Assembly plants that fit small parts to flat metal strips need a hand-loaded pneumatic press bench. One standing operator works it, changing strips at one station and then the other. A small machine builder makes each bench to order for a single customer, about two a year. The customer's fitters then look after it with hand tools and catalogue spares.

Each strip drops into a nest, its pre-placed parts are pressed home, and it comes back to hand without prying. The pressing must not mark the upper face. Nothing may move unless both of the operator's hands are on the controls. If a hand lets go, a lead breaks or the stop is pressed, everything halts where it is. A trapped hand must then be freed without power or air.

The bench stands indoors on a flat floor, and is sometimes wheeled elsewhere. The builder has a general machine shop with welding, sheet work, turning, milling, routing and printing. It buys castings, mouldings, profiles, cut sheet, coatings, and air and electrical goods from local suppliers.

| Need | Target or limit |
|---|---|
| Nests | 4, in two stations worked separately |
| Strip | 300 × 68 × 2 mm, cut to ISO 2768-m, up to 0.3 kg |
| Pressing | at least 150 N on each strip, shared by three points 30 mm apart on its long centre line, about mid-length |
| Return of the strip | at least 150 N to free it; offered at least 10 mm clear of the nest |
| Machine movement per cycle, without dwell or handling | 3 s at most |
| Shop air | 6 bar, sagging to 5.5 bar |
| Electricity | 127 V, 100 W; main switch placed to EN 60204-1 |
| Working surface | 800 to 1,000 mm above the floor |
| Floor space over all fittings | 1,250 × 950 mm at most |
| Mass | 120 kg at most |

The designer's answer:

**What 150 N asks of sagging air**

Pressing decides the first bore. With 15% lost to friction at 5.5 bar, 150 N needs 150 / 0.85 / 0.55 = 321 mm² of piston. One 20 mm bore has 314 mm² and just misses. A twin-rod cylinder with two 15 mm bores has 353 mm², and its second rod stops the tool turning. It gives 212 N at 6 bar, 180 N after friction, and 165 N at 5.5 bar. Under 5.2 bar, where 156 N are left, a pressure switch stops the cycle.

Freeing a strip needs 150 N plus about 18 N of moving weight. I run this axis at 3 bar, as it only has to push the strip out of its nest. A 32 mm bore gives 241 N, or about 187 N after friction and weight. A 25 mm bore would give 147 N and fail.

**Getting the press out of the strip's way**

A strip must rise straight out of its nest, so no press head may stay above it. A fixed press head would cover its middle at any height. The head therefore slides in, presses and slides back.

Coming from behind, it would have to cross half the strip's length, 150 mm. From the side it needs 45 mm. Retracted, its tool plate ends 138 mm from the riser's back and the strip begins at 143 mm, which leaves 5 mm. A 40 mm stroke would leave nothing.

The strips lie front to back, 132 mm apart in each station, with the two heads facing each other across them. The middle heads stand back to back on one long riser. This makes the table 972 mm wide.

**Where the press force goes**

If the lift held the strip during pressing, its 241 N, less weight, would stand against 212 N, and friction would decide the height. Instead the lowered bed lies in a 1.5 mm recess of the 12 mm top plate, which is the anvil. The tips meet the strip after 36 mm of their 40 mm stroke, so the air stalls on the work.

The reaction bends the extended advance cylinder. From the bush mouth to the tips is 96 mm, and 212 N × 96 mm = 20.4 N m. Two 12 mm guide rods carry it at 20,400 / (2 × 170 mm³) = 60 MPa at the bushes. Their 9 mm spigots in the end plate, 46 mm from the tips, see 212 × 46 / (2 × 72 mm³) = 68 MPa, before the notch at their shoulders. Rods of 10 mm would see 104 MPa at the bushes. An overhead stop could relieve them, but above the advanced slide, 153 mm out, it would hang over the strip.

**The three motions**

- Advance: a guided cylinder of 20 mm bore gives 188 N out and 141 N back. The 0.9 kg head needs about 20 N. The bore comes with the guide rods that the bending asks for.
- Down: the twin-rod cylinder above, with 152 N to return.
- Lift: a guided cylinder of 32 mm bore and 50 mm stroke, stopped at 40 mm by two M8 screws under the plate.

At 150, 100 and 80 mm/s, the out and back moves take 0.6 + 0.72 + 1.0 = 2.3 s. A raised strip and an advanced head would collide, so magnet switches on every cylinder interlock them.

**Holding and releasing a strip**

Cut to ISO 2768-m, a strip can measure 300.5 × 68.3 mm. The nest is 300.7 × 68.5 mm inside, with a lead-in 3 mm wide. Its black-anodised 6061-T6 ends resist the sliding strips. Raised, the strip lies 47 mm above the table and the guides end at 32 mm, so 15 mm is clear.

Three acetal tips press with 10 mm faces: 212 N / 236 mm² = 0.9 MPa. Each bed rides on two 12 mm rams that pass through 16 mm holes without touching. Only the cylinder guides them, so two sets of guides cannot fight.

**A frame that is sawn, not welded**

The frame takes 16.4 m of members. In 40 × 40 × 3 steel tube that is 57 kg. In slotted 6063-T6 profile of 530 mm² it is about 23 kg. The profile also gives slots for every bracket and needs no machining after welding. M8 screws in the members' ends hook into the neighbours' slots and are tightened through 7 mm holes.

**Plates for two benches a year**

At this volume no moulds or dies are worth making. The top plate is routed from 6061-T6 and turned over. Pockets below its idle rear save 2.7 kg. Strips, risers, saddles, adapters and nest ends are milled from the same alloy, with holes kept square to their faces. The tips and the start buttons' shrouds are turned. The shelf, air bracket, valve plate and cabinet back plate are flat 5052-H32, laser-cut and tapped, with no bends.

The risers stand on three 12 mm strips between frame and top plate. The openings between these strips are 222 mm wide, and two lifts rise through each.

**Halting, and letting go of a hand**

Valves with spring return would drive the cylinders when a button is let go. I use 5/3 valves with a closed centre, which halt them. All coils of a station are fed through that station's two-hand relay. Closed valves trap air, so each has a bleed button that works without power or supply.

One valve serves both like cylinders of a station, so there are six valves, not twelve. The price is that one nest cannot be pressed alone.

Cylinders, valves, air set, relays, PLC, button boxes, cabinet and castors are bought.

**Hoses and leads**

Two 8 mm tubes feed the divided manifold: 6 bar for the heads, 3 bar for the lifts. Twelve 6 mm tubes run to Y branches, and 24 of 4 mm go on to the cylinders. Tubes and switch leads reach the moving slides in free, tied loops through bushed holes behind the risers. Three trunks and the separate leads climb the right front leg from the cabinet.

**Building and servicing it**

The frame comes first, with its slot nuts already in, then the valve plate from behind and the lifts on their bearers. The risers are screwed to their strips from below. The top plate is lowered, dowelled to the strips and clamped. Two sleeves centre the rams while the yokes are tightened through the plate. Beds, nests and heads follow, then boxes, cabinet, tubes and wires.

A head is built on its saddle. Once its tubes and leads are free, it comes off with four M4 screws, and two jacking threads lift it from its dowels.

**Check against the brief**

- Nests: met, four in two separately controlled stations.
- Strip: missed at the worst permitted shape. The largest square strip has 0.2 mm clearance, but ISO 2768-m lets its ends lean by 20′, which adds 58 mm × tan 20′ = 0.34 mm between the nest's corner reliefs. The nest must be made at least 0.14 mm longer, plus its own tolerances. 0.3 kg is within the lift's load.
- Pressing: to be measured at 5.2 bar, at three points 30 mm apart. Calculation gives 165 N at 5.5 bar but only 156 N at the switch's setting, where friction of 19% instead of 15% would fall short and call for a larger slide cylinder.
- Return: met by calculation for a strip that sticks evenly, 187 N and 15 mm against 150 N and 10 mm. One that jams at one end loads the guides sideways, with up to 150 N × 150 mm = 22.5 N m. In the 45 mm bushes, at a friction coefficient of 0.1, this adds about 2 × 22.5 N m / 45 mm × 0.1 = 100 N and leaves too little at 3 bar. For such strips the lift's regulator must be set to at least 4 bar, which is to be tested.
- Movement: to be tested. The strokes take 2.3 s at the set speeds, which leaves 0.7 s for valve delays and for starting and stopping.
- Air: met at 6 bar, with 180 N against 150 N; to be tested at 5.5 bar. The calculated 165 N would do there, but the pressure switch sits behind the filter, whose pressure drop could stop the cycle if it tripped at the same figure. I set it to 5.2 bar, which allows a drop of 0.3 bar and still leaves 156 N.
- Electricity: met. The 24 V load is 1.85 A, or 44 W, on a 100 W supply for 127 V, which leaves 56 W of the permitted 100 W for its losses. The isolator sits at 750 mm, within the 0.6 to 1.9 m that EN 60204-1 allows.
- Working surface: met, 900 mm in a range of 800 to 1,000 mm.
- Wheeling: met, on four locking castors rated 100 kg each. At 97 kg, a diagonal pair would carry 49 kg each.
- Floor space: met, 1,123 × 873 mm of at most 1,250 × 950 mm, from gauges to isolator knob and from the loom's front clip to the top plate's rear edge.
- Mass: to be weighed. The pieces add up to 97 kg.
- Unmarked face: to be tested.
- Hand tools and catalogue spares: partly met. Tips, nest ends and other machined parts come from the builder, the head cylinders need matching locating holes, and the yokes need two setting sleeves. Each bench goes out with the sleeves, spare tips and nest ends, and the cylinders' order codes. Whether that is enough, I have yet to ask the customer.
- Two hands: met by calculation. Each pair of buttons is 412 mm apart, which one hand can't span, but a hand and elbow could. Each start button therefore stands in a shroud of 32 mm bore, clamped under its bezel, with its rim 15 mm above the button. An elbow as sharp as a ball of 20 mm radius dips only 20 − √(20² − 16²) = 8 mm into it.
- Halting: to be tested. The nearest tip is about 0.2 m from a button, which a hand at 1.6 m/s covers in 0.13 s. A strip sinking into its nest is only 0.11 m away, or 0.07 s. The trade adds 0.25 m for open buttons, which would fail at either distance, so the start buttons are shrouded. If halting takes longer, the buttons must move away from the tips and strips.
- Freeing a hand: missed for an operator who is alone, as the bleed buttons are under the rear of the bench, where only a second person can reach them. Each station needs a hand-worked release at the front, within the free hand's reach, that empties both ends of its cylinders. How it joins their six lines without linking them is to be worked out.

Weak spots still open: the advance cylinder's bending is about five times what catalogues allow while it moves. It stands still under that load, but its bushes need checking for play at each service. Before release, its maker must confirm that load and the life of the notched spigots, or a stronger cylinder must replace it. No sensor detects an empty nest, where the tips press on the bare bed; the customer must say if one is wanted. The hose loops of two heads hang over their strips, more than 100 mm above a raised strip, so those strips are drawn out forwards under them. The strip rests on pins 0.5 mm proud of the bed, so a soft one may dip that far under the tips. If the customer's strips can't bear that, the bed needs more pins near the tips.

The model below does not have the longer nests or the front releases yet. I hold back its release until both are in it, the advance cylinder is confirmed or replaced, and halting has passed its test.

design.py (build123d, millimetres) builds the pieces and their assembly, and ends with product, the parts list, where each made piece names the folder of its shop programs. Its other words: bodies: what moves as one, the first standing still; joins: how the copies of a body hold; joints: a tree, each at 0 in the pose drawn; stops: copies that meet at the end of a range; cables: drawn only; order: each copy with the way it comes from, and how far; show: about six seconds of the product at work; yearly: how many are made in a year; spec: the ratings, loads, sizes and flows of such a product; drives: what moves each axis; tools: tool points with their payload. Part 1 of 4:

FILE: design.py
"""Four-nest pneumatic press bench: two stations, each with two nests, two slide-in heads and two lifts."""

import math
from collections import defaultdict, namedtuple
from functools import cache

from build123d import *


# ---------------------------------------------------------------- sizes

# Metric threads, fine from M12: pitch, tap drill, clearance hole, counterbore and its depth (ISO 4762), countersink (ISO 10642)
PITCH = {3: 0.5, 4: 0.7, 5: 0.8, 6: 1, 8: 1.25, 10: 1.5, 12: 1.5, 16: 1.5, 22: 1.5}
TAP_DRILL = {3: 2.5, 4: 3.3, 5: 4.2, 6: 5, 8: 6.8, 10: 8.5, 12: 10.5}
CLEAR = {3: 3.4, 4: 4.5, 5: 5.5, 6: 6.6, 8: 9}
CBORE = {3: 6.5, 4: 8, 5: 10, 6: 11}
CBORE_DEEP = {4: 4.4, 5: 5.4, 6: 6.4}
CSINK, LEAD_IN, REAM_PAST = 13.44, 0.4, 1
DOWEL_TIGHT, DOWEL_SLIP = 0.02, 0.05  # an m6 dowel is pressed into an H7 hole so much under its size, and slides in one so much over
G18, G14 = 9.73, 13.16  # G1/8 and G1/4 ports, ISO 228
PIPE_PITCH = {G18: 0.907, G14: 1.337}
SIDES = (-1, 1)

# Levels above the floor
TOP = 900  # the working surface
PLATE_T, STRIP_T, PROFILE = 12, 12, 40
HALF = PROFILE / 2
STRIP_TOP = TOP - PLATE_T
FRAME_TOP = STRIP_TOP - STRIP_T
TOP_RAIL_Z, BRACE_Z, LOWER_RAIL_Z, REAR_RAIL_Z = FRAME_TOP - HALF, 809, 644, 175
LOWER_TOP = LOWER_RAIL_Z + HALF
CASTOR_H, CASTOR_PLATE_T = 70, 10
LEG_FOOT = CASTOR_H + CASTOR_PLATE_T
SIDE_RAIL_Z = LEG_FOOT + HALF

# Plan: x from the centre line, y from the front edge. Each station is symmetric about STATION_X.
STATION_X, NEST_PITCH, WORK_Y = 243, 132, 230
EDGE_X = 2 * STATION_X
REACH = STATION_X - NEST_PITCH / 2  # from the back of a riser to the middle of its nest
NEST_X = [s * STATION_X + t * NEST_PITCH / 2 for s in SIDES for t in SIDES]
HEADS = [(-EDGE_X, 1), (0, -1), (0, 1), (EDGE_X, -1)]  # back of each riser, and the way that its head advances
LEG_X, INNER_X = 465, 114
OUTER_X = EDGE_X - INNER_X
FRONT_Y, MIDDLE_Y, REAR_Y = HALF, 500, 805

# T-slot profile 40 x 40, slot 8 for standard slot nuts
SLOT_W, SLOT_LIP, SLOT_DEEP, SLOT_ROOM, SLOT_RIB = 8.2, 4.5, 12.2, 21, 1.5
PROFILE_WALL, PROFILE_R, PROFILE_HUB, PROFILE_CORE, KEY_HOLE = 1.5, 4, 4.4, TAP_DRILL[8], 7
END_TAP, FOOT_TAP = 18, 13
Member = namedtuple("Member", "length across_x across_y taps")  # key holes along its own x and y; tapped depth at each end
BOTH = (END_TAP, END_TAP)
FULL_L, SPAN_L, SHORT_L = 2 * LEG_X + PROFILE, 2 * LEG_X - PROFILE, 700
SIDE_L, INNER_L = REAR_Y - FRONT_Y - PROFILE, MIDDLE_Y - FRONT_Y - PROFILE
LEG_L, UPRIGHT_L = FRAME_TOP - PROFILE - LEG_FOOT, FRAME_TOP - PROFILE - LOWER_TOP


def paired(length, *offsets):
    """Places on both sides of a rail's middle."""
    return tuple(sorted(length / 2 + s * x for x in offsets for s in SIDES))


FRONT_TOP_RAIL = Member(FULL_L, paired(FULL_L, INNER_X, OUTER_X, LEG_X), paired(FULL_L, STATION_X, LEG_X), (0, 0))
REAR_TOP_RAIL = Member(FULL_L, paired(FULL_L, LEG_X), paired(FULL_L, LEG_X), (0, 0))
MIDDLE_TOP_RAIL = Member(SPAN_L, paired(SPAN_L, INNER_X, OUTER_X), paired(SPAN_L, STATION_X), BOTH)
FRONT_LOWER_RAIL = Member(SPAN_L, paired(SPAN_L, *NEST_X[2:]), paired(SPAN_L, STATION_X), BOTH)
MIDDLE_LOWER_RAIL = Member(SHORT_L, paired(SHORT_L, *NEST_X[2:]), paired(SHORT_L, STATION_X), (0, 0))
REAR_BOTTOM_RAIL = Member(SPAN_L, (), (), BOTH)
TOP_SIDE_RAIL = Member(SIDE_L, (MIDDLE_Y - PROFILE,), (), BOTH)
BOTTOM_SIDE_RAIL = Member(SIDE_L, (), (), BOTH)
INNER_RAIL = Member(INNER_L, (), (), BOTH)
FRONT_LEG = Member(LEG_L, (LOWER_RAIL_Z - LEG_FOOT,), (HALF,), (FOOT_TAP, END_TAP))
REAR_LEG = Member(LEG_L, (REAR_RAIL_Z - LEG_FOOT,), (HALF,), (FOOT_TAP, END_TAP))
UPRIGHT = Member(UPRIGHT_L, (), (BRACE_Z - LOWER_TOP,), BOTH)

# Castor plate, from the leg's axis: x inboard, y along the side rail
CASTOR_PLATE = (-HALF, 70, -HALF, 120)
CASTOR_PLATE_R, CASTOR_RAIL_SCREW, CASTOR_AT = 3, (0, 100), (40, 50)

# Button boxes, for 22.3 holes to IEC 60947-5-1
BOX_W, DOUBLE_BOX_W, BOX_D, BOX_H, BOX_WALL = 72, 120, 80, 54, 2.5
BOX_SEAM, BOX_ARCH, BOX_ROUND, BOX_LEAN, BUTTON_HOLE = 20, 37, 12, 3, 22.3
BOX_X = [-(EDGE_X - BOX_W / 2), -38, 38, EDGE_X - BOX_W / 2]
BOX_Y, DOUBLE_BOX_Y, BUTTON_X, BUTTON_TRAVEL = BOX_D / 2, 137, 16.5, 4
BOX_SCREWS, LID_SCREW_Y, LID_SCREW_IN = [(0, -30), (0, 30)], 21, 9
SHROUD_D, SHROUD_BORE, SHROUD_H, SHROUD_FLOOR, SHROUD_BEVEL = 38, 32, 25, 1, 0.5  # a thicker floor would press the operator's nut on its contacts
ENTRY_X, ENTRY_Y, ENTRY_D = 27, 32, 8  # a lead leaves by a rear corner of its box, where a spanner reaches the gland between the rails

# Nylon glands to EN 62444, for the buttons' leads and the mains cord
Gland = namedtuple("Gland", "thread flats high cable")
LEAD_GLAND, CORD_GLAND, GLAND_THREAD = Gland(12, 15, 21, 4), Gland(16, 19, 23, 7), 8

# Risers and saddles: u from the back of the riser toward the nest, v across
RISER_L, RISER_W, RISER_H, SADDLE_T = 82, 104, 76, 8
SADDLE_Z = RISER_H - PLATE_T  # above the working surface, as are all heights of the head
RISER_V, RISER_TAP, RISER_DOWEL, RISER_DOWEL_DEEP = 40, 15, 6, 10
RISER_POCKET, RISER_POCKET_DEEP, RISER_POCKET_R = 60, 58, 11  # a pocket under each saddle lightens the riser
SHORT_RISER_SCREWS = [(u, s * RISER_V) for u in (50, 72) for s in SIDES]
SHORT_RISER_DOWELS = [(18, s * RISER_V) for s in SIDES]
LONG_RISER_SCREWS = [(t * 70, s * RISER_V) for t in SIDES for s in SIDES]
LONG_RISER_DOWELS = [(s * 40, s * RISER_V) for s in SIDES]
LEDGE_V, SADDLE_TAP, SADDLE_DOWEL, SADDLE_DOWEL_DEEP = 47, 10, 4, 8
SADDLE_SCREWS = [(RISER_L / 2 + t * 34, s * LEDGE_V) for t in SIDES for s in SIDES]
SADDLE_DOWELS = [(RISER_L / 2 + s * 23, s * LEDGE_V) for s in SIDES]
SADDLE_JACKS = [(u, -v) for u, v in SADDLE_DOWELS]  # M4 jacking threads lift the saddle off its dowels

# Guided cylinders, along their own z from the rear face
Guided = namedtuple("Guided", "bore stroke length width thick rod guide guide_y bush bush_l gap plate piston_z piston_l ports port_y plugs")
ADVANCE = Guided(20, 45, 80, 83, 36, 10, 12, 27, 15, 30, 5, (30, 81, 10), 10, 11, (7.5, 71.5), 23, (22, 71.5))
LIFT = Guided(32, 50, 100, 112, 48, 16, 20, 39, 24, 45, 8, (44, 110, 12), 19, 14, (16, 86.5), 40, (23, 86.5))
ADVANCE_U, ADVANCE_Z = 1, SADDLE_Z + SADDLE_T + ADVANCE.thick / 2
ADVANCE_MOUNTS = [(u, s * 14.5) for u in (26, 64) for s in SIDES]
ADVANCE_TOOL_HOLES = [(t * 8, s * 16) for t in SIDES for s in SIDES]
LIFT_MOUNTS = [(t * 15, s * 20) for t in SIDES for s in SIDES]
LIFT_TOOL_HOLES = [(0, s * 19) for s in SIDES]
SWITCH_D, SWITCH_L, SWITCH_Y, SWITCH_IN, PORT_DEEP, PASSAGE = 4, 22, 5.5, 2.6, 7, 2.5
TEE_IN, TEE_MOUTH, TEE_LIP, TEE_W, TEE_H = 7, 5.4, 2.5, 8.4, 3  # T-slots in the flanks

# Twin-rod cylinder, along its own z from the head end
TWIN_BORE, TWIN_STROKE, TWIN_L, TWIN_W, TWIN_T, TWIN_Y, TWIN_ROD = 15, 40, 97, 54, 19, 12.5, 8
TWIN_GAP, TWIN_PLATE, TWIN_PISTON_Z, TWIN_PISTON_L, TWIN_PORTS = 5, (17, 52, 12), 9, 12, (7, 64)
TWIN_TOP, TWIN_MOUNTS, TWIN_TOOL_V, TWIN_SWITCH_Z = 191, (45, 72), 21, 2

# Adapter, tool plate and tips
ADAPTER_T, ADAPTER_W, ADAPTER_LOW, ADAPTER_TOP, ADAPTER_BEVEL = 12, 76, 75, 155, 4
ADAPTER_U = ADVANCE_U + ADVANCE.length + ADVANCE.gap + ADVANCE.plate[2]
TWIN_U = ADAPTER_U + ADAPTER_T + TWIN_T / 2
ADAPTER_SCREWS = [(v, ADVANCE_Z + w) for w, v in ADVANCE_TOOL_HOLES]
ADAPTER_SLIDE_SCREWS = [(0, TWIN_TOP - z) for z in TWIN_MOUNTS]
TOOL_TOP = TWIN_TOP - TWIN_L - TWIN_GAP - TWIN_PLATE[2]
TOOL_U, TOOL_W, TOOL_T = (110, 138), 78, 10
TOOL_SCREWS = [(TWIN_U, s * TWIN_TOOL_V) for s in SIDES]
TIPS = [(REACH - ADVANCE.stroke, v) for v in (-30, 0, 30)]
TIP_L, TIP_STEM, TIP_D, TIP_HEAD, TIP_BEVEL, TIP_TAP = 22, 8, 12, 10, 1, 15.5

# Two pins locate each joint from the saddle to the tool plate; they are pressed into the plates and slide into the cylinders
PIN_D, PIN_IN = 3, 4
SADDLE_PINS = [(45, s * ADVANCE.guide_y) for s in SIDES]
ADAPTER_PINS = [(s * ADVANCE.guide_y, ADVANCE_Z + 10) for s in SIDES]
ADAPTER_SLIDE_PINS = [(s * 23.5, 139) for s in SIDES]
TOOL_PINS = [(TWIN_U + 5, s * 17) for s in SIDES]

# Nest, from its middle: it takes a strip of 300 x 68 x 2 cut to ISO 2768-m
WORK_T = 2
NEST_L, NEST_W, NEST_H = 300.7, 68.5, 32
NEST_LEAD, NEST_LEAD_DEEP, NEST_LEAD_R = 3, 9, 3.5  # a strip slides down this lead-in up to a friction of 0.7
END_W, END_T, LUG_W, LUG_L, LUG_R, END_R, RELIEF_D, RELIEF_IN, END_CBORE = 96, 14, 90, 27, 4, 6.5, 8, 2, 10
END_SCREWS = [(s * 39.5, y) for s in SIDES for y in (10, 21)]  # from the inner face of the end
END_NOTCH = 5  # each counterbore opens into the lead-in by a notch, which leaves no knife edge
END_DOWELS = [(s * 41.5, -END_T / 2) for s in SIDES]
LOCATOR_W, LOCATOR_D, LOCATOR_T = 93, 22, 12
LOCATOR_Y = -END_T - LOCATOR_D / 2
LOCATOR_SCREWS = [(s * 35.5, t * 5) for s in SIDES for t in SIDES]
BED_L, BED_W, BED_T, BED_R, BED_PLAY, RECESS_DEEP = 299, 50, 8, 5, 1, 1.5
BED_Z = -RECESS_DEEP  # the lowered bed lies on the floor of its recess, which takes the press force
BED_PIN, BED_PIN_PROUD, BED_HOLE = 3, 0.5, 6
BED_PINS = [(s * 19.5, t * y) for s in SIDES for t in SIDES for y in (49, 139)]
BED_HOLES = [(0, s * 114) for s in SIDES]
RAMS = [(0, s * 97) for s in SIDES]
PRESS_STROKE = TOOL_TOP - TOOL_T - TIP_L - (BED_Z + BED_T + BED_PIN_PROUD + WORK_T)  # here the tips meet the work

# Lift under each nest
FOOT_W, FOOT_L, FOOT_T = 66, 206, 15
FOOT_SCREWS = [(0, s * 94) for s in SIDES]
FOOT_VENTS = [(0, s * LIFT.guide_y) for s in SIDES]  # the rooms under the guide rods breathe into the bearer's slot
YOKE_W, YOKE_L, YOKE_T = 30, 214, 12
LIFT_REST = 4  # the bed seats while the piston is still so far off its cushion
YOKE_Z = LOWER_TOP + FOOT_T + LIFT.length + LIFT.gap + LIFT_REST + LIFT.plate[2]
STOP_SCREWS, LIFT_TRAVEL = [(0, s * 74) for s in SIDES], 40
RAM_L, RAM_D, RAM_TAP, RAM_BEVEL = TOP + BED_Z - YOKE_Z - YOKE_T, 12, 15, 0.5
# Only the cylinder guides the bed: the rams pass clear through the top plate. The yoke shifts on wide holes until two setting sleeves
# centre its rams in the plate, and is then tightened through the driver holes, which the bed covers
RAM_HOLE_D, DRIVER_HOLE_D, YOKE_HOLE_D = 16, 20, 9
WASHER_D, WASHER_BORE, WASHER_T = 17, 6.4, 3  # DIN 6340, thick enough to bridge these holes

# Top plate and the strips under it
PLATE_D, WING_D, REAR_HALF, CORNER_R, NOTCH_PLAY = 860, 484, 460, 6, 3
WINDOW_U, WINDOW_HALF = 111, RISER_W / 2 + 1.5
STRIP_W, MIDDLE_STRIP_D = 132, MIDDLE_Y
BAY_X, BAY_Y, BAY_R = INNER_X - HALF, 345, 12  # the middle strip ends in two arms along the rails
PLATE_SCREW_Y = (95, 447)
REAR_SCREWS = [(s * x, REAR_Y) for s in SIDES for x in (INNER_X, 451)]
PLATE_SCREWS = [(s * x, y) for s in SIDES for x in (INNER_X, OUTER_X) for y in PLATE_SCREW_Y]
PLATE_CAP_SCREWS = [(s * x, y) for s in SIDES for x, y in ((118, 484), (421, 92))]
PLATE_DOWELS = [(s * x, y) for s in SIDES for x, y in ((71, 109), (415, 109), (439, 417))]  # two for each strip
PLATE_SPARES = [(-399, 845), (0, 845), (399, 845)]
PLATE_VENTS = [(s * STATION_X, WORK_Y) for s in SIDES]
PLATE_DOWEL, PLATE_DOWEL_IN, PLATE_TAP, SPARE_D, VENT_D = 6, 11, 10.5, 6.6, 4
PLATE_POCKETS = [(s * x, 650) for s in SIDES for x in (105, 315)]  # they lighten the idle rear of the plate from below
PLATE_POCKET, PLATE_POCKET_DEEP = (180, 230, 12), 6
CABLE_HOLES, CABLE_HOLE_D, CABLE_BUSH_BORE = [(-426, 307), (0, 307), (426, 307)], 38, 33
NEST_ENDS = [(x, WORK_Y - s * NEST_L / 2, s) for x in NEST_X for s in (1, -1)]  # inner face of each end, and the way that its lugs point
NEST_TAPS = [(x + dx, y + s * dy) for x, y, s in NEST_ENDS for dx, dy in END_SCREWS + [(a, b + LOCATOR_Y) for a, b in LOCATOR_SCREWS]]
NEST_DOWELS = [(x + dx, y + s * dy) for x, y, s in NEST_ENDS for dx, dy in END_DOWELS]
RAM_HOLES, DRIVER_HOLES = ([(x + dx, WORK_Y + dy) for x in NEST_X for dx, dy in points] for points in (RAMS, LIFT_TOOL_HOLES))
SPACER_D, SPACER_BEVEL = 24, 0.5

Strip = namedtuple("Strip", "outline riser dowels box_taps entries plate_screws plate_taps plate_dowels cable_holes")


def on_strip(points, left, right):
    return [(x, y) for x, y in points if left < x < right]


def strip_layout(left, right, depth, riser, dowels, boxes, entries, bay=()):
    """A base strip's corners, anticlockwise as (x, y, radius), and its holes, in the bench's x and y."""
    return Strip([(left, 0, 0), (right, 0, 0), (right, depth, 0), *bay, (left, depth, 0)],
                 riser, dowels, [(x + a, y + b) for x, y in boxes for a, b in BOX_SCREWS], entries,
                 *(on_strip(points, left, right) for points in (PLATE_SCREWS, PLATE_CAP_SCREWS, PLATE_DOWELS, CABLE_HOLES)))


def side_strip_layout(s):
    def from_riser(points):
        return [(s * (EDGE_X - u), WORK_Y + v) for u, v in points]
    box_x = s * BOX_X[3]
    return strip_layout(*sorted((s * EDGE_X, s * (EDGE_X - STRIP_W))), WING_D,
                        from_riser(SHORT_RISER_SCREWS), from_riser(SHORT_RISER_DOWELS), [(box_x, BOX_Y)], [(box_x - s * ENTRY_X, BOX_Y + ENTRY_Y)])


LEFT_STRIP, RIGHT_STRIP = side_strip_layout(-1), side_strip_layout(1)
MIDDLE_STRIP = strip_layout(-STRIP_W, STRIP_W, MIDDLE_STRIP_D,
                            [(u, WORK_Y + v) for u, v in LONG_RISER_SCREWS], [(u, WORK_Y + v) for u, v in LONG_RISER_DOWELS],
                            [(BOX_X[1], BOX_Y), (BOX_X[2], BOX_Y), (0, DOUBLE_BOX_Y)],
                            [(s * (BOX_X[2] + ENTRY_X), BOX_Y + ENTRY_Y) for s in SIDES] + [(s * ENTRY_X, DOUBLE_BOX_Y + ENTRY_Y) for s in SIDES],
                            [(BAY_X, MIDDLE_STRIP_D, 0), (BAY_X, BAY_Y, BAY_R), (-BAY_X, BAY_Y, BAY_R), (-BAY_X, MIDDLE_STRIP_D, 0)])

# Valve plate and its Y branches. A station has one valve for each kind of cylinder, and each outlet of it has a branch to both cylinders:
# from the front, the rows serve the cap ends and then the rod ends of the lifts, of the advance cylinders and of the slides
VALVE_PLATE_W, VALVE_PLATE_L, VALVE_PLATE_T, SHEET_R = 148, 645, 4, 3
LIFT_ROW, ADVANCE_ROW, TWIN_ROW = 0, 2, 4
BRANCH_X, BRANCH_Y = 55, [42 + 35 * row for row in range(6)]
BRANCH_L, BRANCH_W, BRANCH_H, BRANCH_PORT_Y, BRANCH_FORK, BRANCH_SEAT = 39, 21, 13, 5, -6, 12
BRANCHES = [(s * BRANCH_X, y) for s in SIDES for y in BRANCH_Y]
VALVE_PLATE_SCREWS = [(s * 41, y) for s in SIDES for y in (FRONT_Y, MIDDLE_Y)]
Bunch = namedtuple("Bunch", "y level branches")  # its hole, its height under the plate, and its branches as (side, row), anticlockwise
BUNCHES = (Bunch(70, 590, [(-1, 2), (-1, 1), (-1, 0), (1, 0), (1, 1)]),
           Bunch(168, 615, [(-1, 5), (-1, 4), (-1, 3), (1, 2), (1, 3), (1, 4), (1, 5)]))
BUNCH_HOLE = 36
TUBE_D, FEED_TUBE_D, MAIN_TUBE_D, LEAD_D, TUBE_IN = 4, 6, 8, 3, 5  # switches have twin leads, two cores side by side

# Six 5/3 valves with a closed centre hang on a manifold under the valve plate's rear end
VALVES = [(-1, LIFT_ROW), (1, LIFT_ROW), (-1, ADVANCE_ROW), (-1, TWIN_ROW), (1, TWIN_ROW), (1, ADVANCE_ROW)]  # station and first row, from the left
VALVE_W, VALVE_L, VALVE_H, VALVE_PITCH, VALVE_PORT_Y, VALVE_VENT_Y, VALVE_SEAT, VALVE_TAP = 18, 80, 27, 19, 9.5, 17, 24, 7
VALVE_X = [(k - (len(VALVES) - 1) / 2) * VALVE_PITCH for k in range(len(VALVES))]
VALVE_SCREWS = [(s * 6.5, s * 20) for s in SIDES]
BLEED_Y, BLEED_D, BLEED_H = -32, 8, 3  # a button behind the outlets lets the trapped air out of both
PILOT_L, COIL_W, COIL_L, COIL_H, COIL_PLUG_H = 12, 17, 26, 22, 26
MANIFOLD_Y, MANIFOLD_L, MANIFOLD_W, MANIFOLD_H, MANIFOLD_TAP, GALLERY_D, EXHAUST_Y = 610, 133, 58, 25, 10, 9, 20
DIVIDER_X = VALVE_X[1] + VALVE_PITCH / 2  # here a disc parts the lifts' supply from the heads'
MANIFOLD_SCREWS = [(s * 61.5, t * 10) for s in SIDES for t in SIDES]

# Distribution boxes for twelve M8 plugs
JUNCTION_L, JUNCTION_W, JUNCTION_H, JUNCTION_EAR, JUNCTION_SCREW_X, JUNCTION_PLUG, JUNCTION_STUB = 130, 30, 18, 9.5, 58, 36, 25
SWITCH_BOX_X, COIL_BOX_X = 150, 160
JUNCTION_PORTS = [(x, y) for x in range(-40, 41, 16) for y in (-7, 7)]

# Air preparation on the outside of the rear left leg, with its gauges facing out
AIR_BRACKET, AIR_BRACKET_T, AIR_Z, AIR_SET_X, AIR_AXIS = (-HALF, 240, -40, 40), 6, 740, 120, 22
AIR_BRACKET_SCREWS = [(0, s * 25) for s in SIDES]
AIR_SET_SCREWS = [(-32.5, 27), (100, -27)]
AIR_BRACKET_TAPS = [(AIR_SET_X + x, y) for x, y in AIR_SET_SCREWS]

# Mains isolator in a box of its own on the outside of the rear right leg, at a height that EN 60204-1 allows
ISOLATOR_Z, ISOLATOR_W, ISOLATOR_L, ISOLATOR_H, ISOLATOR_EAR, ISOLATOR_GLAND_X = 750, 66, 100, 58, 5, -18
ISOLATOR_SCREWS = [(0, s * 58) for s in SIDES]

# Cabinet, 14 x 14 x 6 in, from the middle of its back: x along the bench's y, y up, z toward its cover
SHELF, SHELF_T = (345, LEG_X + HALF, 44, 600), 6
CABINET_S, CABINET_D, CABINET_WALL, CABINET_RIM, CABINET_BOSS, COVER_T = 356, 152, 1, 14, 10, 1.2
CABINET_AT = (LEG_X + HALF - CABINET_D, SHELF[2] + CABINET_S / 2, SIDE_RAIL_Z + HALF + SHELF_T + CABINET_S / 2)
CABINET_BOLT_Y, CABINET_BOLT_X = [CABINET_AT[1] + s * 140 for s in SIDES], 365
SHELF_SCREWS = [(LEG_X, y) for y in (440, 570)]
COVER_SCREWS = [(s * 170, t * 170) for s in SIDES for t in SIDES]
WALL_MOUNTS = [(s * 158, t * 158) for s in SIDES for t in SIDES]  # embossed knock-outs in its back, left shut
ELBOW_AT, GLANDS_AT, EARTH_AT = (112, 72), [(-75, 32), (-75, 100)], (-130, 90)  # y and z on the front and rear walls
ELBOW_W, ELBOW_L, ELBOW_H, ELBOW_FLANGE, ELBOW_D, ELBOW_BORE, ELBOW_R, ELBOW_Z, ELBOW_LEAN = 34, 42, 52, 14, 29, 25, 30, 36, 30
ELBOW_SCREWS, ELBOW_TAP = [(s * 12.5, -s * 16.5) for s in SIDES], 10
FRAME_EARTH_Y, COVER_STUD, COVER_STUD_L = 680, (120, -120), 10  # earth points of the frame and the cover
LOOM_D, CLIP_W, CLIP_T, CLIP_TAIL = 24, 12, 1.4, 8  # P-clips hold the loom to the right leg and side rail, and the isolator's cord to its leg
LOOM_CLIP_Z, LOOM_CLIP_Y, CORD_CLIP_Z = 510, (180, 440), 400
BACK_PLATE_S, BACK_PLATE_T = 320, 4
BACK_PLATE_SCREWS = [(s * 150, t * 150) for s in SIDES for t in SIDES]
DIN_W, DIN_H, DIN_T, DIN_L, DIN_Y = 35, 7.5, 1, 270, (105, -25, -125)  # top-hat rail, EN 60715
DIN_SCREWS = [(s * 120, y) for y in DIN_Y for s in SIDES]
Module = namedtuple("Module", "wide high deep row places")
SAFETY_RELAY = Module(22.5, 99, 112, 0, (-115, -90, -65))
POWER_SUPPLY = Module(70, 90, 56, 0, (5,))
FUSE = Module(8, 60, 50, 0, (-42,))
BREAKER = Module(36, 85, 70, 0, (80,))
PLC = Module(220, 90, 75, 1, (-10,))
TERMINALS = Module(168, 44, 42, 2, (-40,))
MAINS_TERMINALS = Module(56, 44, 42, 2, (95,))

# A slide presses with 212 N, or 180 N after friction; the pressure switch stops the cycle under 5.2 bar, where 156 N are left for the work's 150 N.
WORKING_BAR, LIFT_BAR = 6, 3
ADVANCE_SPEED, TWIN_SPEED, LIFT_SPEED, NEST_PAYLOAD, TOOL_PAYLOAD = 150, 100, 80, 0.3, 0.2

# Ways of tubes and wires under the table and in the cabinet
BUNDLE_APART, UNDER_TABLE, LANE_X, LANE_PITCH, LANE_TURNS = 6, 135, 92, 5, (290, 395)
TWIN_LEAD_OUT, CHANNELS = ((10, 18), (24, 20)), (166, 38, -86.5, -164)
FAN_Y, FEED_LEVELS, COIL_LANE, COIL_LEVEL, MAIN_LANE = (250, 410), (574, 566), 155, 565, (130, 720)
LOOM_RISE_Y, LOOM_END_Y, LOOM_INSIDE, LOOM_OVER, BUTTON_LANE_Y = 58, 570, 33, 80, 86

LOW = (Align.CENTER, Align.CENTER, Align.MIN)
HIGH = (Align.CENTER, Align.CENTER, Align.MAX)


# ---------------------------------------------------------------- features


def at(origin, z=(0, 0, 1), x=None):
    """A place whose own z, and if given x, point these ways."""
    return Location(Plane(origin, x_dir=x if x is not None else (0, 1, 0) if abs(Vector(z).X) > 0.9 else (1, 0, 0), z_dir=z))


def face_up(points, z):
    return [Pos(x, y, z) for x, y in points]


def face_down(points, z=0):
    return [Pos(x, y, z) * Rot(180, 0, 0) for x, y in points]


def drilled(places, d, depth=None):
    with Locations(*places):
        Hole(d / 2, depth)


def tapped(places, m, depth, drill_depth=None):
    drilled(places, m, depth)
    drilled(places, TAP_DRILL[m], drill_depth or depth + 3 * PITCH[m])


def reamed(places, d, depth=None):
    """An H7 hole with a lead-in; a blind one is drilled on past the reamer's end."""
    with Locations(*places):
        CounterSinkHole(d / 2, d / 2 + LEAD_IN, depth and depth + REAM_PAST, 90)


def counterbored(places, m, deep=None):
    with Locations(*places):
        CounterBoreHole(CLEAR[m] / 2, CBORE[m] / 2, deep or CBORE_DEEP[m])


def slab(sides, thick, r=0):
    """A plate on z = 0 between (x0, x1, y0, y1)."""
    x0, x1, y0, y1 = sides
    with BuildSketch() as outline:
        with Locations(((x0 + x1) / 2, (y0 + y1) / 2)):
            RectangleRounded(x1 - x0, y1 - y0, r) if r else Rectangle(x1 - x0, y1 - y0)
    extrude(outline.sketch, amount=thick)


def centred(w, l):
    return (-w / 2, w / 2, -l / 2, l / 2)


def turned(*outline):
    """Revolves an outline of (diameter, z) about z."""
    with BuildSketch(Plane.XZ) as section:
        Polygon(*[(d / 2, z) for d, z in outline], align=None)
    revolve(section.sketch, Axis.Z)


def boss(places, d, length, mode=Mode.ADD):
    with Locations(*places):
        Cylinder(d / 2, length, align=LOW, mode=mode)


def block(centre, size, mode=Mode.ADD):
    with Locations(centre):
        Box(*size, mode=mode)


def hexagon(flats, z, high, mode=Mode.ADD):
    with BuildSketch(Plane.XY.offset(z)) as section:
        RegularPolygon(flats / 2, 6, major_radius=False)
    extrude(section.sketch, amount=high, mode=mode)


# ---------------------------------------------------------------- frame


def slot_outline():
    """The slot on the +y side; the corner chambers and the webs between the slots keep the profile light."""
    room, floor = SLOT_ROOM / 2, HALF - SLOT_DEEP
    lip, web = SLOT_W / 2 + 2.6, SLOT_RIB / math.sqrt(2)
    half = [(SLOT_W / 2, HALF + 1), (SLOT_W / 2, HALF - SLOT_LIP), (lip, HALF - SLOT_LIP), (lip, HALF - PROFILE_WALL),
            (room, HALF - PROFILE_WALL), (room, room + web), (PROFILE_HUB, PROFILE_HUB + web), (SLOT_W / 4, floor)]
    return [(-x, y) for x, y in half] + half[::-1]


@cache
def profile_section():
    inner, outer = SLOT_ROOM / 2 + PROFILE_WALL, HALF - PROFILE_WALL
    with BuildSketch() as section:
        RectangleRounded(PROFILE, PROFILE, PROFILE_R)
        Circle(PROFILE_CORE / 2, mode=Mode.SUBTRACT)
        with PolarLocations(0, 4):
            Polygon(*slot_outline(), align=None, mode=Mode.SUBTRACT)
        with GridLocations(inner + outer, inner + outer, 2, 2):
            RectangleRounded(outer - inner, outer - inner, PROFILE_R - PROFILE_WALL, mode=Mode.SUBTRACT)
    return section.sketch


@cache
def frame_member(m):
    """A length of profile along z, tapped M8 for its end screws, with key holes to reach those of its neighbours."""
    with BuildPart() as member:
        extrude(profile_section(), amount=m.length)
        if m.across_x or m.across_y:
            drilled([at((HALF, 0, z), (1, 0, 0)) for z in m.across_x] + [at((0, HALF, z), (0, 1, 0)) for z in m.across_y], KEY_HOLE, PROFILE + 1)
        for z, depth in zip((0, m.length), m.taps):
            if depth:
                drilled([Pos(0, 0, z)], 8, depth)
    return member.part


def make_front_top_rail():
    return frame_member(FRONT_TOP_RAIL)


def make_rear_top_rail():
    return frame_member(REAR_TOP_RAIL)


def make_middle_top_rail():
    return frame_member(MIDDLE_TOP_RAIL)


def make_front_lower_rail():
    return frame_member(FRONT_LOWER_RAIL)


def make_middle_lower_rail():
    return frame_member(MIDDLE_LOWER_RAIL)


def make_rear_bottom_rail():
    return frame_member(REAR_BOTTOM_RAIL)


def make_top_side_rail():
    return frame_member(TOP_SIDE_RAIL)


def make_bottom_side_rail():
    return frame_member(BOTTOM_SIDE_RAIL)


def make_inner_rail():
    return frame_member(INNER_RAIL)


def make_front_leg():
    return frame_member(FRONT_LEG)


def make_rear_leg():
    return frame_member(REAR_LEG)


def make_upright():
    return frame_member(UPRIGHT)


@cache
def make_castor_plate():
    with BuildPart() as plate:
        slab(CASTOR_PLATE, CASTOR_PLATE_T, CASTOR_PLATE_R)
        drilled([Pos(0, 0)], CLEAR[8])
        drilled([Pos(*CASTOR_RAIL_SCREW)], CLEAR[6])
        drilled([Pos(*CASTOR_AT)], 10)  # M10
    return plate.part


# ---------------------------------------------------------------- table


def plate_outline():
    """Anticlockwise, as (x, y, radius): notches let the boxes and risers through to the strips."""
    box, double = BOX_X[2] + BOX_W / 2 + NOTCH_PLAY, DOUBLE_BOX_W / 2 + NOTCH_PLAY
    outer, behind = EDGE_X - BOX_W - NOTCH_PLAY, BOX_D + NOTCH_PLAY
    near, far, r = WORK_Y - WINDOW_HALF, WORK_Y + WINDOW_HALF, CORNER_R
    right = [(WINDOW_U, far, r), (WINDOW_U, near, r), (double, near, 0), (double, behind, 0),
             (box, behind, r), (box, 0, 0), (outer, 0, 0), (outer, behind, r),
             (EDGE_X, behind, 0), (EDGE_X, near, 0), (EDGE_X - WINDOW_U, near, r), (EDGE_X - WINDOW_U, far, r), (EDGE_X, far, 0),
             (EDGE_X, WING_D, 0), (REAR_HALF, WING_D, r), (REAR_HALF, PLATE_D, 0)]
    return right + [(-x, y, radius) for x, y, radius in reversed(right)]


def rounded_face(corners):
    with BuildSketch() as outline:
        Polygon(*[(x, y) for x, y, _ in corners], align=None)
        for radius in {r for _, _, r in corners if r}:
            fillet([v for v in outline.vertices() if any(r == radius and math.dist((v.X, v.Y), (x, y)) < 0.01 for x, y, r in corners)], radius)
    return outline.sketch


@cache
def make_top_plate():
    with BuildPart() as plate:
        extrude(rounded_face(plate_outline()), amount=PLATE_T)
        with BuildSketch(Plane.XY.offset(PLATE_T)):  # recesses for the beds
            with Locations(*[(x, WORK_Y) for x in NEST_X]):
                RectangleRounded(BED_W + 2 * BED_PLAY, BED_L + 2 * BED_PLAY, BED_R + BED_PLAY)
        extrude(amount=-RECESS_DEEP, mode=Mode.SUBTRACT)
        with BuildSketch():
            with Locations(*PLATE_POCKETS):
                RectangleRounded(*PLATE_POCKET)
        extrude(amount=PLATE_POCKET_DEEP, mode=Mode.SUBTRACT)
        drilled(face_up(RAM_HOLES, PLATE_T), RAM_HOLE_D)
        drilled(face_up(DRIVER_HOLES, PLATE_T), DRIVER_HOLE_D)
        reamed(face_up(NEST_DOWELS, PLATE_T), PLATE_DOWEL - DOWEL_TIGHT)
        drilled(face_up(CABLE_HOLES, PLATE_T), CABLE_HOLE_D)
        reamed(face_up(PLATE_DOWELS, PLATE_T), PLATE_DOWEL + DOWEL_SLIP)
        drilled(face_up(PLATE_SPARES, PLATE_T), SPARE_D)
        drilled(face_up(PLATE_VENTS, PLATE_T), VENT_D)
        counterbored(face_up(PLATE_CAP_SCREWS, PLATE_T), 5)
        with Locations(*face_up(PLATE_SCREWS + REAR_SCREWS, PLATE_T)):
            CounterSinkHole(CLEAR[6] / 2, CSINK / 2, counter_sink_angle=90)
        tapped(face_up(NEST_TAPS, PLATE_T), 4, PLATE_TAP, PLATE_T)
    return plate.part


def base_strip(layout):
    with BuildPart() as strip:
        extrude(rounded_face(layout.outline), amount=STRIP_T)
        drilled(face_up(layout.riser + layout.plate_screws, STRIP_T), CLEAR[6])
        reamed(face_up(layout.dowels, STRIP_T), RISER_DOWEL + DOWEL_SLIP)
        reamed(face_up(layout.plate_dowels, STRIP_T), PLATE_DOWEL - DOWEL_TIGHT)
        tapped(face_down(layout.entries), LEAD_GLAND.thread, PLATE_TAP, STRIP_T)
        drilled(face_up(layout.cable_holes, STRIP_T), CABLE_HOLE_D)
        tapped(face_up(layout.box_taps, STRIP_T), 4, PLATE_TAP, STRIP_T)
        tapped(face_up(layout.plate_taps, STRIP_T), 5, PLATE_TAP, STRIP_T)
    return strip.part


@cache
def make_middle_strip():
    return base_strip(MIDDLE_STRIP)


@cache
def make_left_strip():
    return base_strip(LEFT_STRIP)


@cache
def make_right_strip():
    return base_strip(RIGHT_STRIP)


@cache
def make_rear_spacer():
    d, c, hole = SPACER_D, SPACER_BEVEL, CLEAR[6]
    with BuildPart() as spacer:
        turned((hole, 0), (d, 0), (d, STRIP_T - c), (d - 2 * c, STRIP_T), (hole, STRIP_T))
    return spacer.part


# ---------------------------------------------------------------- heads


def both_ways(points):
    """A saddle's holes, and those of the saddle that stands back to back with it."""
    return points + [(-u, -v) for u, v in points]


Riser = namedtuple("Riser", "outline pockets screws dowels saddle_screws saddle_dowels")
RISER_POCKETS = [(RISER_L / 2, 0)]
SHORT_RISER = Riser((0, RISER_L, -RISER_W / 2, RISER_W / 2), RISER_POCKETS, SHORT_RISER_SCREWS, SHORT_RISER_DOWELS, SADDLE_SCREWS, SADDLE_DOWELS)
LONG_RISER = Riser(centred(2 * RISER_L, RISER_W), both_ways(RISER_POCKETS), LONG_RISER_SCREWS,
                   LONG_RISER_DOWELS, both_ways(SADDLE_SCREWS), both_ways(SADDLE_DOWELS))


def riser(r):
    with BuildPart() as part:
        slab(r.outline, RISER_H)
        with BuildSketch():
            with Locations(*r.pockets):
                RectangleRounded(RISER_POCKET, RISER_POCKET, RISER_POCKET_R)
        extrude(amount=RISER_POCKET_DEEP, mode=Mode.SUBTRACT)
        tapped(face_down(r.screws), 6, RISER_TAP)
        reamed(face_down(r.dowels), RISER_DOWEL - DOWEL_TIGHT, RISER_DOWEL_DEEP)
        tapped(face_up(r.saddle_screws, RISER_H), 4, SADDLE_TAP)
        reamed(face_up(r.saddle_dowels, RISER_H), SADDLE_DOWEL - DOWEL_TIGHT, SADDLE_DOWEL_DEEP)
    return part.part


@cache
def make_short_riser():
    return riser(SHORT_RISER)


@cache
def make_long_riser():
    return riser(LONG_RISER)


SADDLE = (0.25, RISER_L, -RISER_W / 2, RISER_W / 2)


@cache
def make_saddle():
    with BuildPart() as saddle:
        slab(SADDLE, SADDLE_T)
        counterbored(face_up(SADDLE_SCREWS, SADDLE_T), 4)
        counterbored(face_down(ADVANCE_MOUNTS), 5)
        reamed(face_down(SADDLE_DOWELS), SADDLE_DOWEL + DOWEL_SLIP)
        reamed(face_up(SADDLE_PINS, SADDLE_T), PIN_D - DOWEL_TIGHT, PIN_IN)
        drilled(face_up(SADDLE_JACKS, SADDLE_T), 4)  # M4
    return saddle.part


def adapter_outline():
    half, c = ADAPTER_W / 2, ADAPTER_BEVEL
    return [(-half, ADAPTER_LOW, 0), (half, ADAPTER_LOW, 0), (half, ADAPTER_TOP - c, 0),
            (half - c, ADAPTER_TOP, 0), (c - half, ADAPTER_TOP, 0), (-half, ADAPTER_TOP - c, 0)]


@cache
def make_adapter():
    """Lies on the face that meets the advance cylinder; y is the height above the working surface."""
    with BuildPart() as adapter:
        extrude(rounded_face(adapter_outline()), amount=ADAPTER_T)
        counterbored(face_up(ADAPTER_SCREWS, ADAPTER_T), 5)
        counterbored(face_down(ADAPTER_SLIDE_SCREWS), 4)
        reamed(face_down(ADAPTER_PINS) + face_up(ADAPTER_SLIDE_PINS, ADAPTER_T), PIN_D - DOWEL_TIGHT, PIN_IN)
    return adapter.part


TOOL_PLATE = (*TOOL_U, -TOOL_W / 2, TOOL_W / 2)


@cache
def make_tool_plate():
    with BuildPart() as plate:
        slab(TOOL_PLATE, TOOL_T)
        counterbored(face_up(TIPS, TOOL_T), 4)
        counterbored(face_down(TOOL_SCREWS), 4)
        reamed(face_up(TOOL_PINS, TOOL_T), PIN_D - DOWEL_TIGHT, PIN_IN)
    return plate.part


@cache
def make_tip():
    """The pressing face lies on z = 0."""
    c = TIP_BEVEL
    with BuildPart() as tip:
        turned((0, 0), (TIP_D - 2 * c, 0), (TIP_D, c), (TIP_D, TIP_HEAD - c),
               (TIP_D - 2 * c, TIP_HEAD), (TIP_STEM, TIP_HEAD), (TIP_STEM, TIP_L), (0, TIP_L))
        tapped([Pos(0, 0, TIP_L)], 4, TIP_TAP, TIP_TAP + 2 * PITCH[4])
    return tip.part


# ---------------------------------------------------------------- nests and lifts

NEST_RELIEFS = [(s * (NEST_W / 2 - RELIEF_IN), RELIEF_IN) for s in SIDES]


def nest_end_outline():
    """An end wall with two guide lugs; the wall's inner face is y = 0."""
    with BuildSketch() as outline:
        with Locations((0, (LUG_L - END_T) / 2)):
            Rectangle(END_W, LUG_L + END_T)
        with Locations((0, LUG_L)):
            Rectangle(NEST_W, 2 * LUG_L, mode=Mode.SUBTRACT)
        with Locations(*[(s * (LUG_W / 2 + LUG_L), LUG_L) for s in SIDES]):
            RectangleRounded(2 * LUG_L, 2 * LUG_L, END_R, mode=Mode.SUBTRACT)
        fillet(outline.vertices().group_by(Axis.Y)[-1].sort_by(Axis.X)[1:3], LUG_R)
    return outline.sketch


@cache
def make_nest_end():
    with BuildPart() as end:
        extrude(nest_end_outline(), amount=NEST_H)
        drilled(face_up(NEST_RELIEFS, NEST_H), RELIEF_D)
        for z, wider in ((NEST_H - NEST_LEAD_DEEP, 0), (NEST_H, NEST_LEAD)):  # lead-in for the work
            with BuildSketch(Plane.XY.offset(z)):
                with Locations((0, LUG_L)):
                    RectangleRounded(NEST_W + 2 * wider, 2 * (LUG_L + wider), NEST_LEAD_R + wider)
        loft(ruled=True, mode=Mode.SUBTRACT)
        counterbored(face_up(END_SCREWS, NEST_H), 4, END_CBORE)
        for x, y in END_SCREWS[2:]:
            block((0, y, NEST_H), (2 * x, END_NOTCH, 2 * END_CBORE), Mode.SUBTRACT)
        reamed(face_down(END_DOWELS), PLATE_DOWEL + DOWEL_SLIP)
    return end.part


@cache
def make_locator_block():
    with BuildPart() as locator:
        slab(centred(LOCATOR_W, LOCATOR_D), LOCATOR_T)
        counterbored(face_up(LOCATOR_SCREWS, LOCATOR_T), 4)
    return locator.part


@cache
def make_bed():
    with BuildPart() as bed:
        slab(centred(BED_W, BED_L), BED_T, BED_R)
        counterbored(face_up(RAMS, BED_T), 5)
        drilled(face_up(BED_HOLES, BED_T), BED_HOLE)
        reamed(face_up(BED_PINS, BED_T), BED_PIN - DOWEL_TIGHT)
    return bed.part


@cache
def make_ram():
    d, c = RAM_D, RAM_BEVEL
    with BuildPart() as ram:
        turned((0, 0), (d - 2 * c, 0), (d, c), (d, RAM_L - c), (d - 2 * c, RAM_L), (0, RAM_L))
        tapped(face_down([(0, 0)]) + face_up([(0, 0)], RAM_L), 5, RAM_TAP)
    return ram.part


@cache
def make_yoke():
    with BuildPart() as yoke:
        slab(centred(YOKE_W, YOKE_L), YOKE_T)
        drilled(face_up(LIFT_TOOL_HOLES, YOKE_T), YOKE_HOLE_D)
        drilled(face_up(RAMS, YOKE_T), CLEAR[5])
        drilled(face_up(STOP_SCREWS, YOKE_T), 8)  # M8
    return yoke.part


@cache
def make_foot_plate():
    with BuildPart() as foot:
        slab(centred(FOOT_W, FOOT_L), FOOT_T)
        counterbored(face_up(FOOT_SCREWS, FOOT_T), 6)
        counterbored(face_down(LIFT_MOUNTS), 6)
        drilled(face_up(FOOT_VENTS, FOOT_T), CLEAR[6])
    return foot.part


# ---------------------------------------------------------------- laser-cut plates

Sheet = namedtuple("Sheet", "outline thick holes taps")  # holes: (diameter, places); taps: (thread, places)
VALVE_PLATE = Sheet((-VALVE_PLATE_W / 2, VALVE_PLATE_W / 2, 0, VALVE_PLATE_L), VALVE_PLATE_T,
                    [(CLEAR[6], VALVE_PLATE_SCREWS), (BUNCH_HOLE, [(0, bunch.y) for bunch in BUNCHES])],
                    [(3, BRANCHES), (4, [(x, MANIFOLD_Y + y) for x, y in MANIFOLD_SCREWS])])
SHELF_PLATE = Sheet(SHELF, SHELF_T, [(CLEAR[6], SHELF_SCREWS + [(LEG_X, y) for y in CABINET_BOLT_Y])],
                    [(6, [(CABINET_BOLT_X, y) for y in CABINET_BOLT_Y])])
AIR_PLATE = Sheet(AIR_BRACKET, AIR_BRACKET_T, [(CLEAR[6], AIR_BRACKET_SCREWS)], [(5, AIR_BRACKET_TAPS)])
BACK_PLATE = Sheet(centred(BACK_PLATE_S, BACK_PLATE_S), BACK_PLATE_T, [(CLEAR[6], BACK_PLATE_SCREWS)], [(4, DIN_SCREWS)])


def sheet_piece(sheet):
    with BuildPart() as plate:
        slab(sheet.outline, sheet.thick, SHEET_R)
        for d, places in sheet.holes + sheet.taps:
            drilled(face_up(places, sheet.thick), d)
    return plate.part


@cache
def make_valve_plate():
    return sheet_piece(VALVE_PLATE)


@cache
def make_shelf():
    return sheet_piece(SHELF_PLATE)


@cache
def make_air_bracket():
    return sheet_piece(AIR_PLATE)


@cache
def make_back_plate():
    return sheet_piece(BACK_PLATE)


# ---------------------------------------------------------------- standard parts

CAP_HEAD = {3: (5.5, 2.5), 4: (7, 3), 5: (8.5, 4), 6: (10, 5)}  # ISO 4762: head, key
BUTTON_HEAD = {4: (7.6, 2.2, 2.5), 5: (9.5, 2.75, 3), 6: (10.5, 3.3, 4), 8: (14, 4.4, 5)}  # ISO 7380: head, height, key
NUT = {6: (10, 5.2), 8: (13, 6.8), 10: (16, 5)}  # ISO 4032, and ISO 4035 for the thin M10: flats, height


def shank(m, length):
    return [(0, -length), (0.8 * m, -length), (m, 0.1 * m - length)]


@cache
def make_cap_screw(m, length):
    head, key = CAP_HEAD[m]
    with BuildPart() as screw:
        turned(*shank(m, length), (m, 0), (head, 0), (head, 0.9 * m), (head - 0.2 * m, m), (0, m))
        hexagon(key, m, -0.55 * m, Mode.SUBTRACT)
    return screw.part


@cache
def make_button_screw(m, length):
    head, high, key = BUTTON_HEAD[m]
    with BuildPart() as screw:
        turned(*shank(m, length), (m, 0), (head, 0), (head, 0.15 * high), (0.85 * head, 0.55 * high), (0.48 * head, high), (0, high))
        hexagon(key, high, -0.6 * high, Mode.SUBTRACT)
    return screw.part


@cache
def make_countersunk_screw(m, length):
    with BuildPart() as screw:
        turned(*shank(m, length), (m, (m - CSINK) / 2), (CSINK, 0), (0, 0))
        hexagon(4, 0, -2.6, Mode.SUBTRACT)
    return screw.part


@cache
def make_pan_screw(m, length):
    with BuildPart() as screw:
        turned(*shank(m, length), (m, 0), (5.6, 0), (5.6, 1.1), (3.2, 2.4), (0, 2.4))
        for size in ((2.8, 0.7, 2.6), (0.7, 2.8, 2.6)):
            block((0, 0, 2.4), size, Mode.SUBTRACT)
    return screw.part


STOP_HEAD = 5.3


@cache
def make_stop_screw(m, length):
    with BuildPart() as screw:
        turned(*shank(m, length), (m, 0), (0, 0))
        hexagon(NUT[m][0], 0, STOP_HEAD)
    return screw.part


@cache
def make_nut(m):
    with BuildPart() as nut:
        hexagon(NUT[m][0], 0, NUT[m][1])
        drilled([Pos(0, 0)], m)
    return nut.part


@cache
def make_dowel(d, length):
    with BuildPart() as dowel:
        turned(*shank(d, 0), (d, length - 0.1 * d), (0.8 * d, length), (0, length))
    return dowel.part


SLOT_NUT_L, SLOT_NUT_END, SLOT_NUT_W, SLOT_NUT_B, SLOT_NUT_EDGE, SLOT_NUT_NECK, SLOT_NUT_RIB, SLOT_NUT_BALL = 22, 8, 13.5, 6.4, 4, 7.8, 1.2, 3.5


@cache
def make_slot_nut(m):
    """Its shoulders bear under the lips at z = 0; the slot runs along x."""
    w, low, neck = SLOT_NUT_W / 2, SLOT_NUT_W / 2 - SLOT_NUT_B + SLOT_NUT_EDGE, SLOT_NUT_NECK / 2
    half = [(low, -SLOT_NUT_B), (w, -SLOT_NUT_EDGE), (w, 0), (neck, 0), (neck, SLOT_NUT_RIB)]
    with BuildPart() as nut:
        with BuildSketch(Plane.YZ.offset(-SLOT_NUT_END)):
            Polygon(*half, *[(-y, z) for y, z in reversed(half)], align=None)
        extrude(amount=SLOT_NUT_L)
        with Locations((SLOT_NUT_L - SLOT_NUT_END - SLOT_NUT_BALL / 2 - 0.6, 0, SLOT_NUT_BALL / 2 + SLOT_LIP - SLOT_DEEP)):
            Sphere(SLOT_NUT_BALL / 2)  # the sprung ball, which presses on the slot's floor
        drilled([Pos(0, 0)], m)
    return nut.part


@cache
def make_ring(outer, inner, length):
    """Bushes, washers, magnets and cushions."""
    with BuildPart() as ring:
        turned((inner, 0), (outer, 0), (outer, length), (inner, length))
    return ring.part


@cache
def make_seal(inner, cord, groove_l):
    """A ring as moulded, before it is squeezed; its groove starts at z = 0."""
    with BuildPart() as seal:
        with Locations((0, 0, groove_l / 2)):
            Torus((inner + cord) / 2, cord / 2)
    return seal.part


BUSH_RIBS, RIB_DEEP = 3, 0.3


@cache
def make_cable_bush(bore, d, length, lip):
    """The lip lies on z = 0; the ribs, drawn as the hole squeezes them, barb it in."""
    pitch = length / BUSH_RIBS
    ribs = [p for k in range(BUSH_RIBS) for z in [-k * pitch] for p in ((d, z), (d, z - pitch / 2), (d - 2 * RIB_DEEP, z - pitch))]
    with BuildPart() as bush:
        turned((bore, lip), (d + 3 * lip, lip), (d + 3 * lip, 0), *ribs, (bore, -length))
        chamfer(bush.edges().filter_by(GeomType.CIRCLE).group_by(Axis.Z)[-1], LEAD_IN)
    return bush.part

# Swivel castor, wheel 50 x 28, stem M10 x 15, with a total lock: one pedal holds wheel and swivel
CASTOR_WHEEL, CASTOR_TREAD, CASTOR_TRAIL, CASTOR_HEAD, CASTOR_CUP, CASTOR_HUB, CASTOR_STEM, FORK_T = 50, 28, 22, 44, 4, 32, 15, 3
CASTOR_AXLE = at((CASTOR_TRAIL, 0, CASTOR_WHEEL / 2 - CASTOR_H), (0, 1, 0))


@cache
def make_castor_head():
    rivet = -CASTOR_CUP - FORK_T - 0.4
    with BuildPart() as head:
        turned((0, rivet - 2), (17, rivet - 2), (17, rivet), (12, rivet), (12, -CASTOR_CUP), (CASTOR_HEAD, -CASTOR_CUP),
               (CASTOR_HEAD, -2), (CASTOR_HEAD - 4, 0), (10, 0), (10, CASTOR_STEM - 1), (8, CASTOR_STEM), (0, CASTOR_STEM))
    return head.part


@cache
def make_castor_fork():
    top, axle = -CASTOR_CUP - 0.2, CASTOR_AXLE.position.Z
    with BuildPart() as fork:
        with BuildSketch(Plane.XY.offset(top)):
            Circle(CASTOR_HEAD / 2)
            Rectangle(25, CASTOR_HUB + 2 * FORK_T)
            Circle(6.1, mode=Mode.SUBTRACT)
        extrude(amount=-FORK_T)
        for s in SIDES:
            with BuildSketch(Plane.XZ.offset(s * (CASTOR_HUB + FORK_T) / 2)):
                Polygon((-12.5, top), (-12.5, top - 4), (CASTOR_TRAIL - 6, axle - 7),
                        (CASTOR_TRAIL + 8, axle - 7), (CASTOR_TRAIL + 8, axle + 30), (12.5, top), align=None)
            extrude(amount=FORK_T / 2, both=True)
        block((CASTOR_TRAIL + 18, 0, axle + 29), (38, CASTOR_HUB, 2))  # pedal
        block((CASTOR_TRAIL + 1.5, 0, axle + CASTOR_WHEEL / 2 + 2), (5, CASTOR_TREAD / 2, 4))  # its shoe on the tread
        block((CASTOR_HEAD / 2 + 1.5, 0, axle + 36), (3, CASTOR_TREAD / 2, 14))  # its pad on the head's rim
        with Locations(CASTOR_AXLE):
            Cylinder(3, CASTOR_HUB + 8)
    return fork.part


@cache
def make_castor_wheel():
    with BuildPart() as wheel:
        with Locations(CASTOR_AXLE):
            Cylinder(CASTOR_WHEEL / 2, CASTOR_TREAD)
            fillet(wheel.edges().filter_by(GeomType.CIRCLE), 3.6)
            Cylinder(18.5, CASTOR_TREAD, mode=Mode.SUBTRACT)
            Cylinder(18.5, CASTOR_TREAD / 2)  # the web, set in from the tread
            Cylinder(6.9, CASTOR_HUB - 0.4)
            Cylinder(3.1, CASTOR_HUB, mode=Mode.SUBTRACT)
    return wheel.part


# ---------------------------------------------------------------- cylinders

RUNNING, SNAP_T, CUSHION_T, GUIDE_BACK = 0.05, 1, 1, 2
SEAL_CORD, SEAL_DEEP, SEAL_L = 2.4, 2, 3.1  # rod and piston seals, and their grooves
COVER_CORD, COVER_DEEP, COVER_RING = 1.5, 1.2, 1.9  # O-rings of the covers, and their grooves


def port_face(c, y, z):
    return at((-c.thick / 2, y, z), (-1, 0, 0))


def plug_face(c, z):
    return at((0.5 - c.bore / 2, c.width / 2, z), (0, 1, 0))


def switch_groove(places, length):
    """A round groove for a 4 mm magnet switch, open toward each place's x."""
    with Locations(*places):
        Cylinder(SWITCH_D / 2 + 0.1, length, align=LOW, mode=Mode.SUBTRACT)
        Box(SWITCH_IN + 1, LEAD_D + 0.3, length, align=(Align.MIN, Align.CENTER, Align.MIN), mode=Mode.SUBTRACT)


def guided_grooves(c, face=-1):
    return [at((face * (c.thick / 2 - SWITCH_IN), s * SWITCH_Y, 0), x=(face, 0, 0)) for s in SIDES]


def pin_holes(places):
    reamed(places, PIN_D + DOWEL_SLIP, PIN_IN)


def guided_mounts(c):
    if c is LIFT:
        return face_down(LIFT_MOUNTS)
    return [at((c.thick / 2, v, u - ADVANCE_U), (1, 0, 0)) for u, v in ADVANCE_MOUNTS]


def mount_thread(c):
    return (6, 13.5) if c is LIFT else (5, 12)


def snap_levels(c):
    return (SNAP_T / 2, c.length - 1.5 * SNAP_T)


@cache
def make_guided_body(c):
    with BuildPart() as body:
        with BuildSketch():
            RectangleRounded(c.thick, c.width, 1.5)
            for x, s in ((TEE_IN - c.thick / 2, -1), (c.thick / 2 - TEE_IN, -1), (c.thick / 2 - TEE_IN, 1)):
                with Locations((x, s * c.width / 2)):
                    Rectangle(TEE_MOUTH, 2 * (TEE_LIP + TEE_H), mode=Mode.SUBTRACT)
                with Locations((x, s * (c.width / 2 - TEE_LIP - TEE_H / 2))):
                    Rectangle(TEE_W, TEE_H, mode=Mode.SUBTRACT)
            with Locations((1, c.width / 2)):
                Rectangle(4, 6, mode=Mode.SUBTRACT)
            Circle(c.bore / 2, mode=Mode.SUBTRACT)
            with Locations(*[(0, s * c.guide_y) for s in SIDES]):
                Circle(c.guide / 2 + 0.5, mode=Mode.SUBTRACT)
        extrude(amount=c.length)
        switch_groove(guided_grooves(c) + guided_grooves(c, 1), c.length)
        drilled(face_up([(0, s * c.guide_y) for s in SIDES], c.length), c.bush, c.bush_l)
        boss([Pos(0, 0, z) for z in snap_levels(c)], c.bore + 1.2, SNAP_T, Mode.SUBTRACT)
        ports, plugs = [port_face(c, c.port_y, z) for z in c.ports], [plug_face(c, z) for z in c.plugs]
        drilled(ports, G18, PORT_DEEP)
        drilled(ports, 4, (c.thick - c.bore) / 2 + 1)
        drilled(plugs, G18, 5)
        drilled(plugs, PASSAGE, 8)
        boss([plug_face(c, z) * Pos(0, 0, -c.width / 2) for z in c.ports], PASSAGE, c.width / 2 - 5.5, Mode.SUBTRACT)  # from the ports to the bore
        boss([Pos(0.5 - c.bore / 2, c.width / 2 - 7, c.ports[0])], 2, c.plugs[0] - c.ports[0], Mode.SUBTRACT)
        drilled(guided_mounts(c), *mount_thread(c))
        if c is ADVANCE:
            with Locations(*[port_face(c, v, u - ADVANCE_U) for u, v in ADVANCE_MOUNTS]):
                CounterBoreHole(TAP_DRILL[5] / 2, 4, 5.5)
            pin_holes([at((c.thick / 2, v, u - ADVANCE_U), (1, 0, 0)) for u, v in SADDLE_PINS])
    return body.part


def front_stop(c):
    """Where the piston's front face ends its stroke."""
    return c.piston_z + c.piston_l + c.stroke


def cover_ring_levels(c):
    return (1.5 * SNAP_T + 1.2, c.length - 1.5 * SNAP_T - 1.2 - COVER_RING)
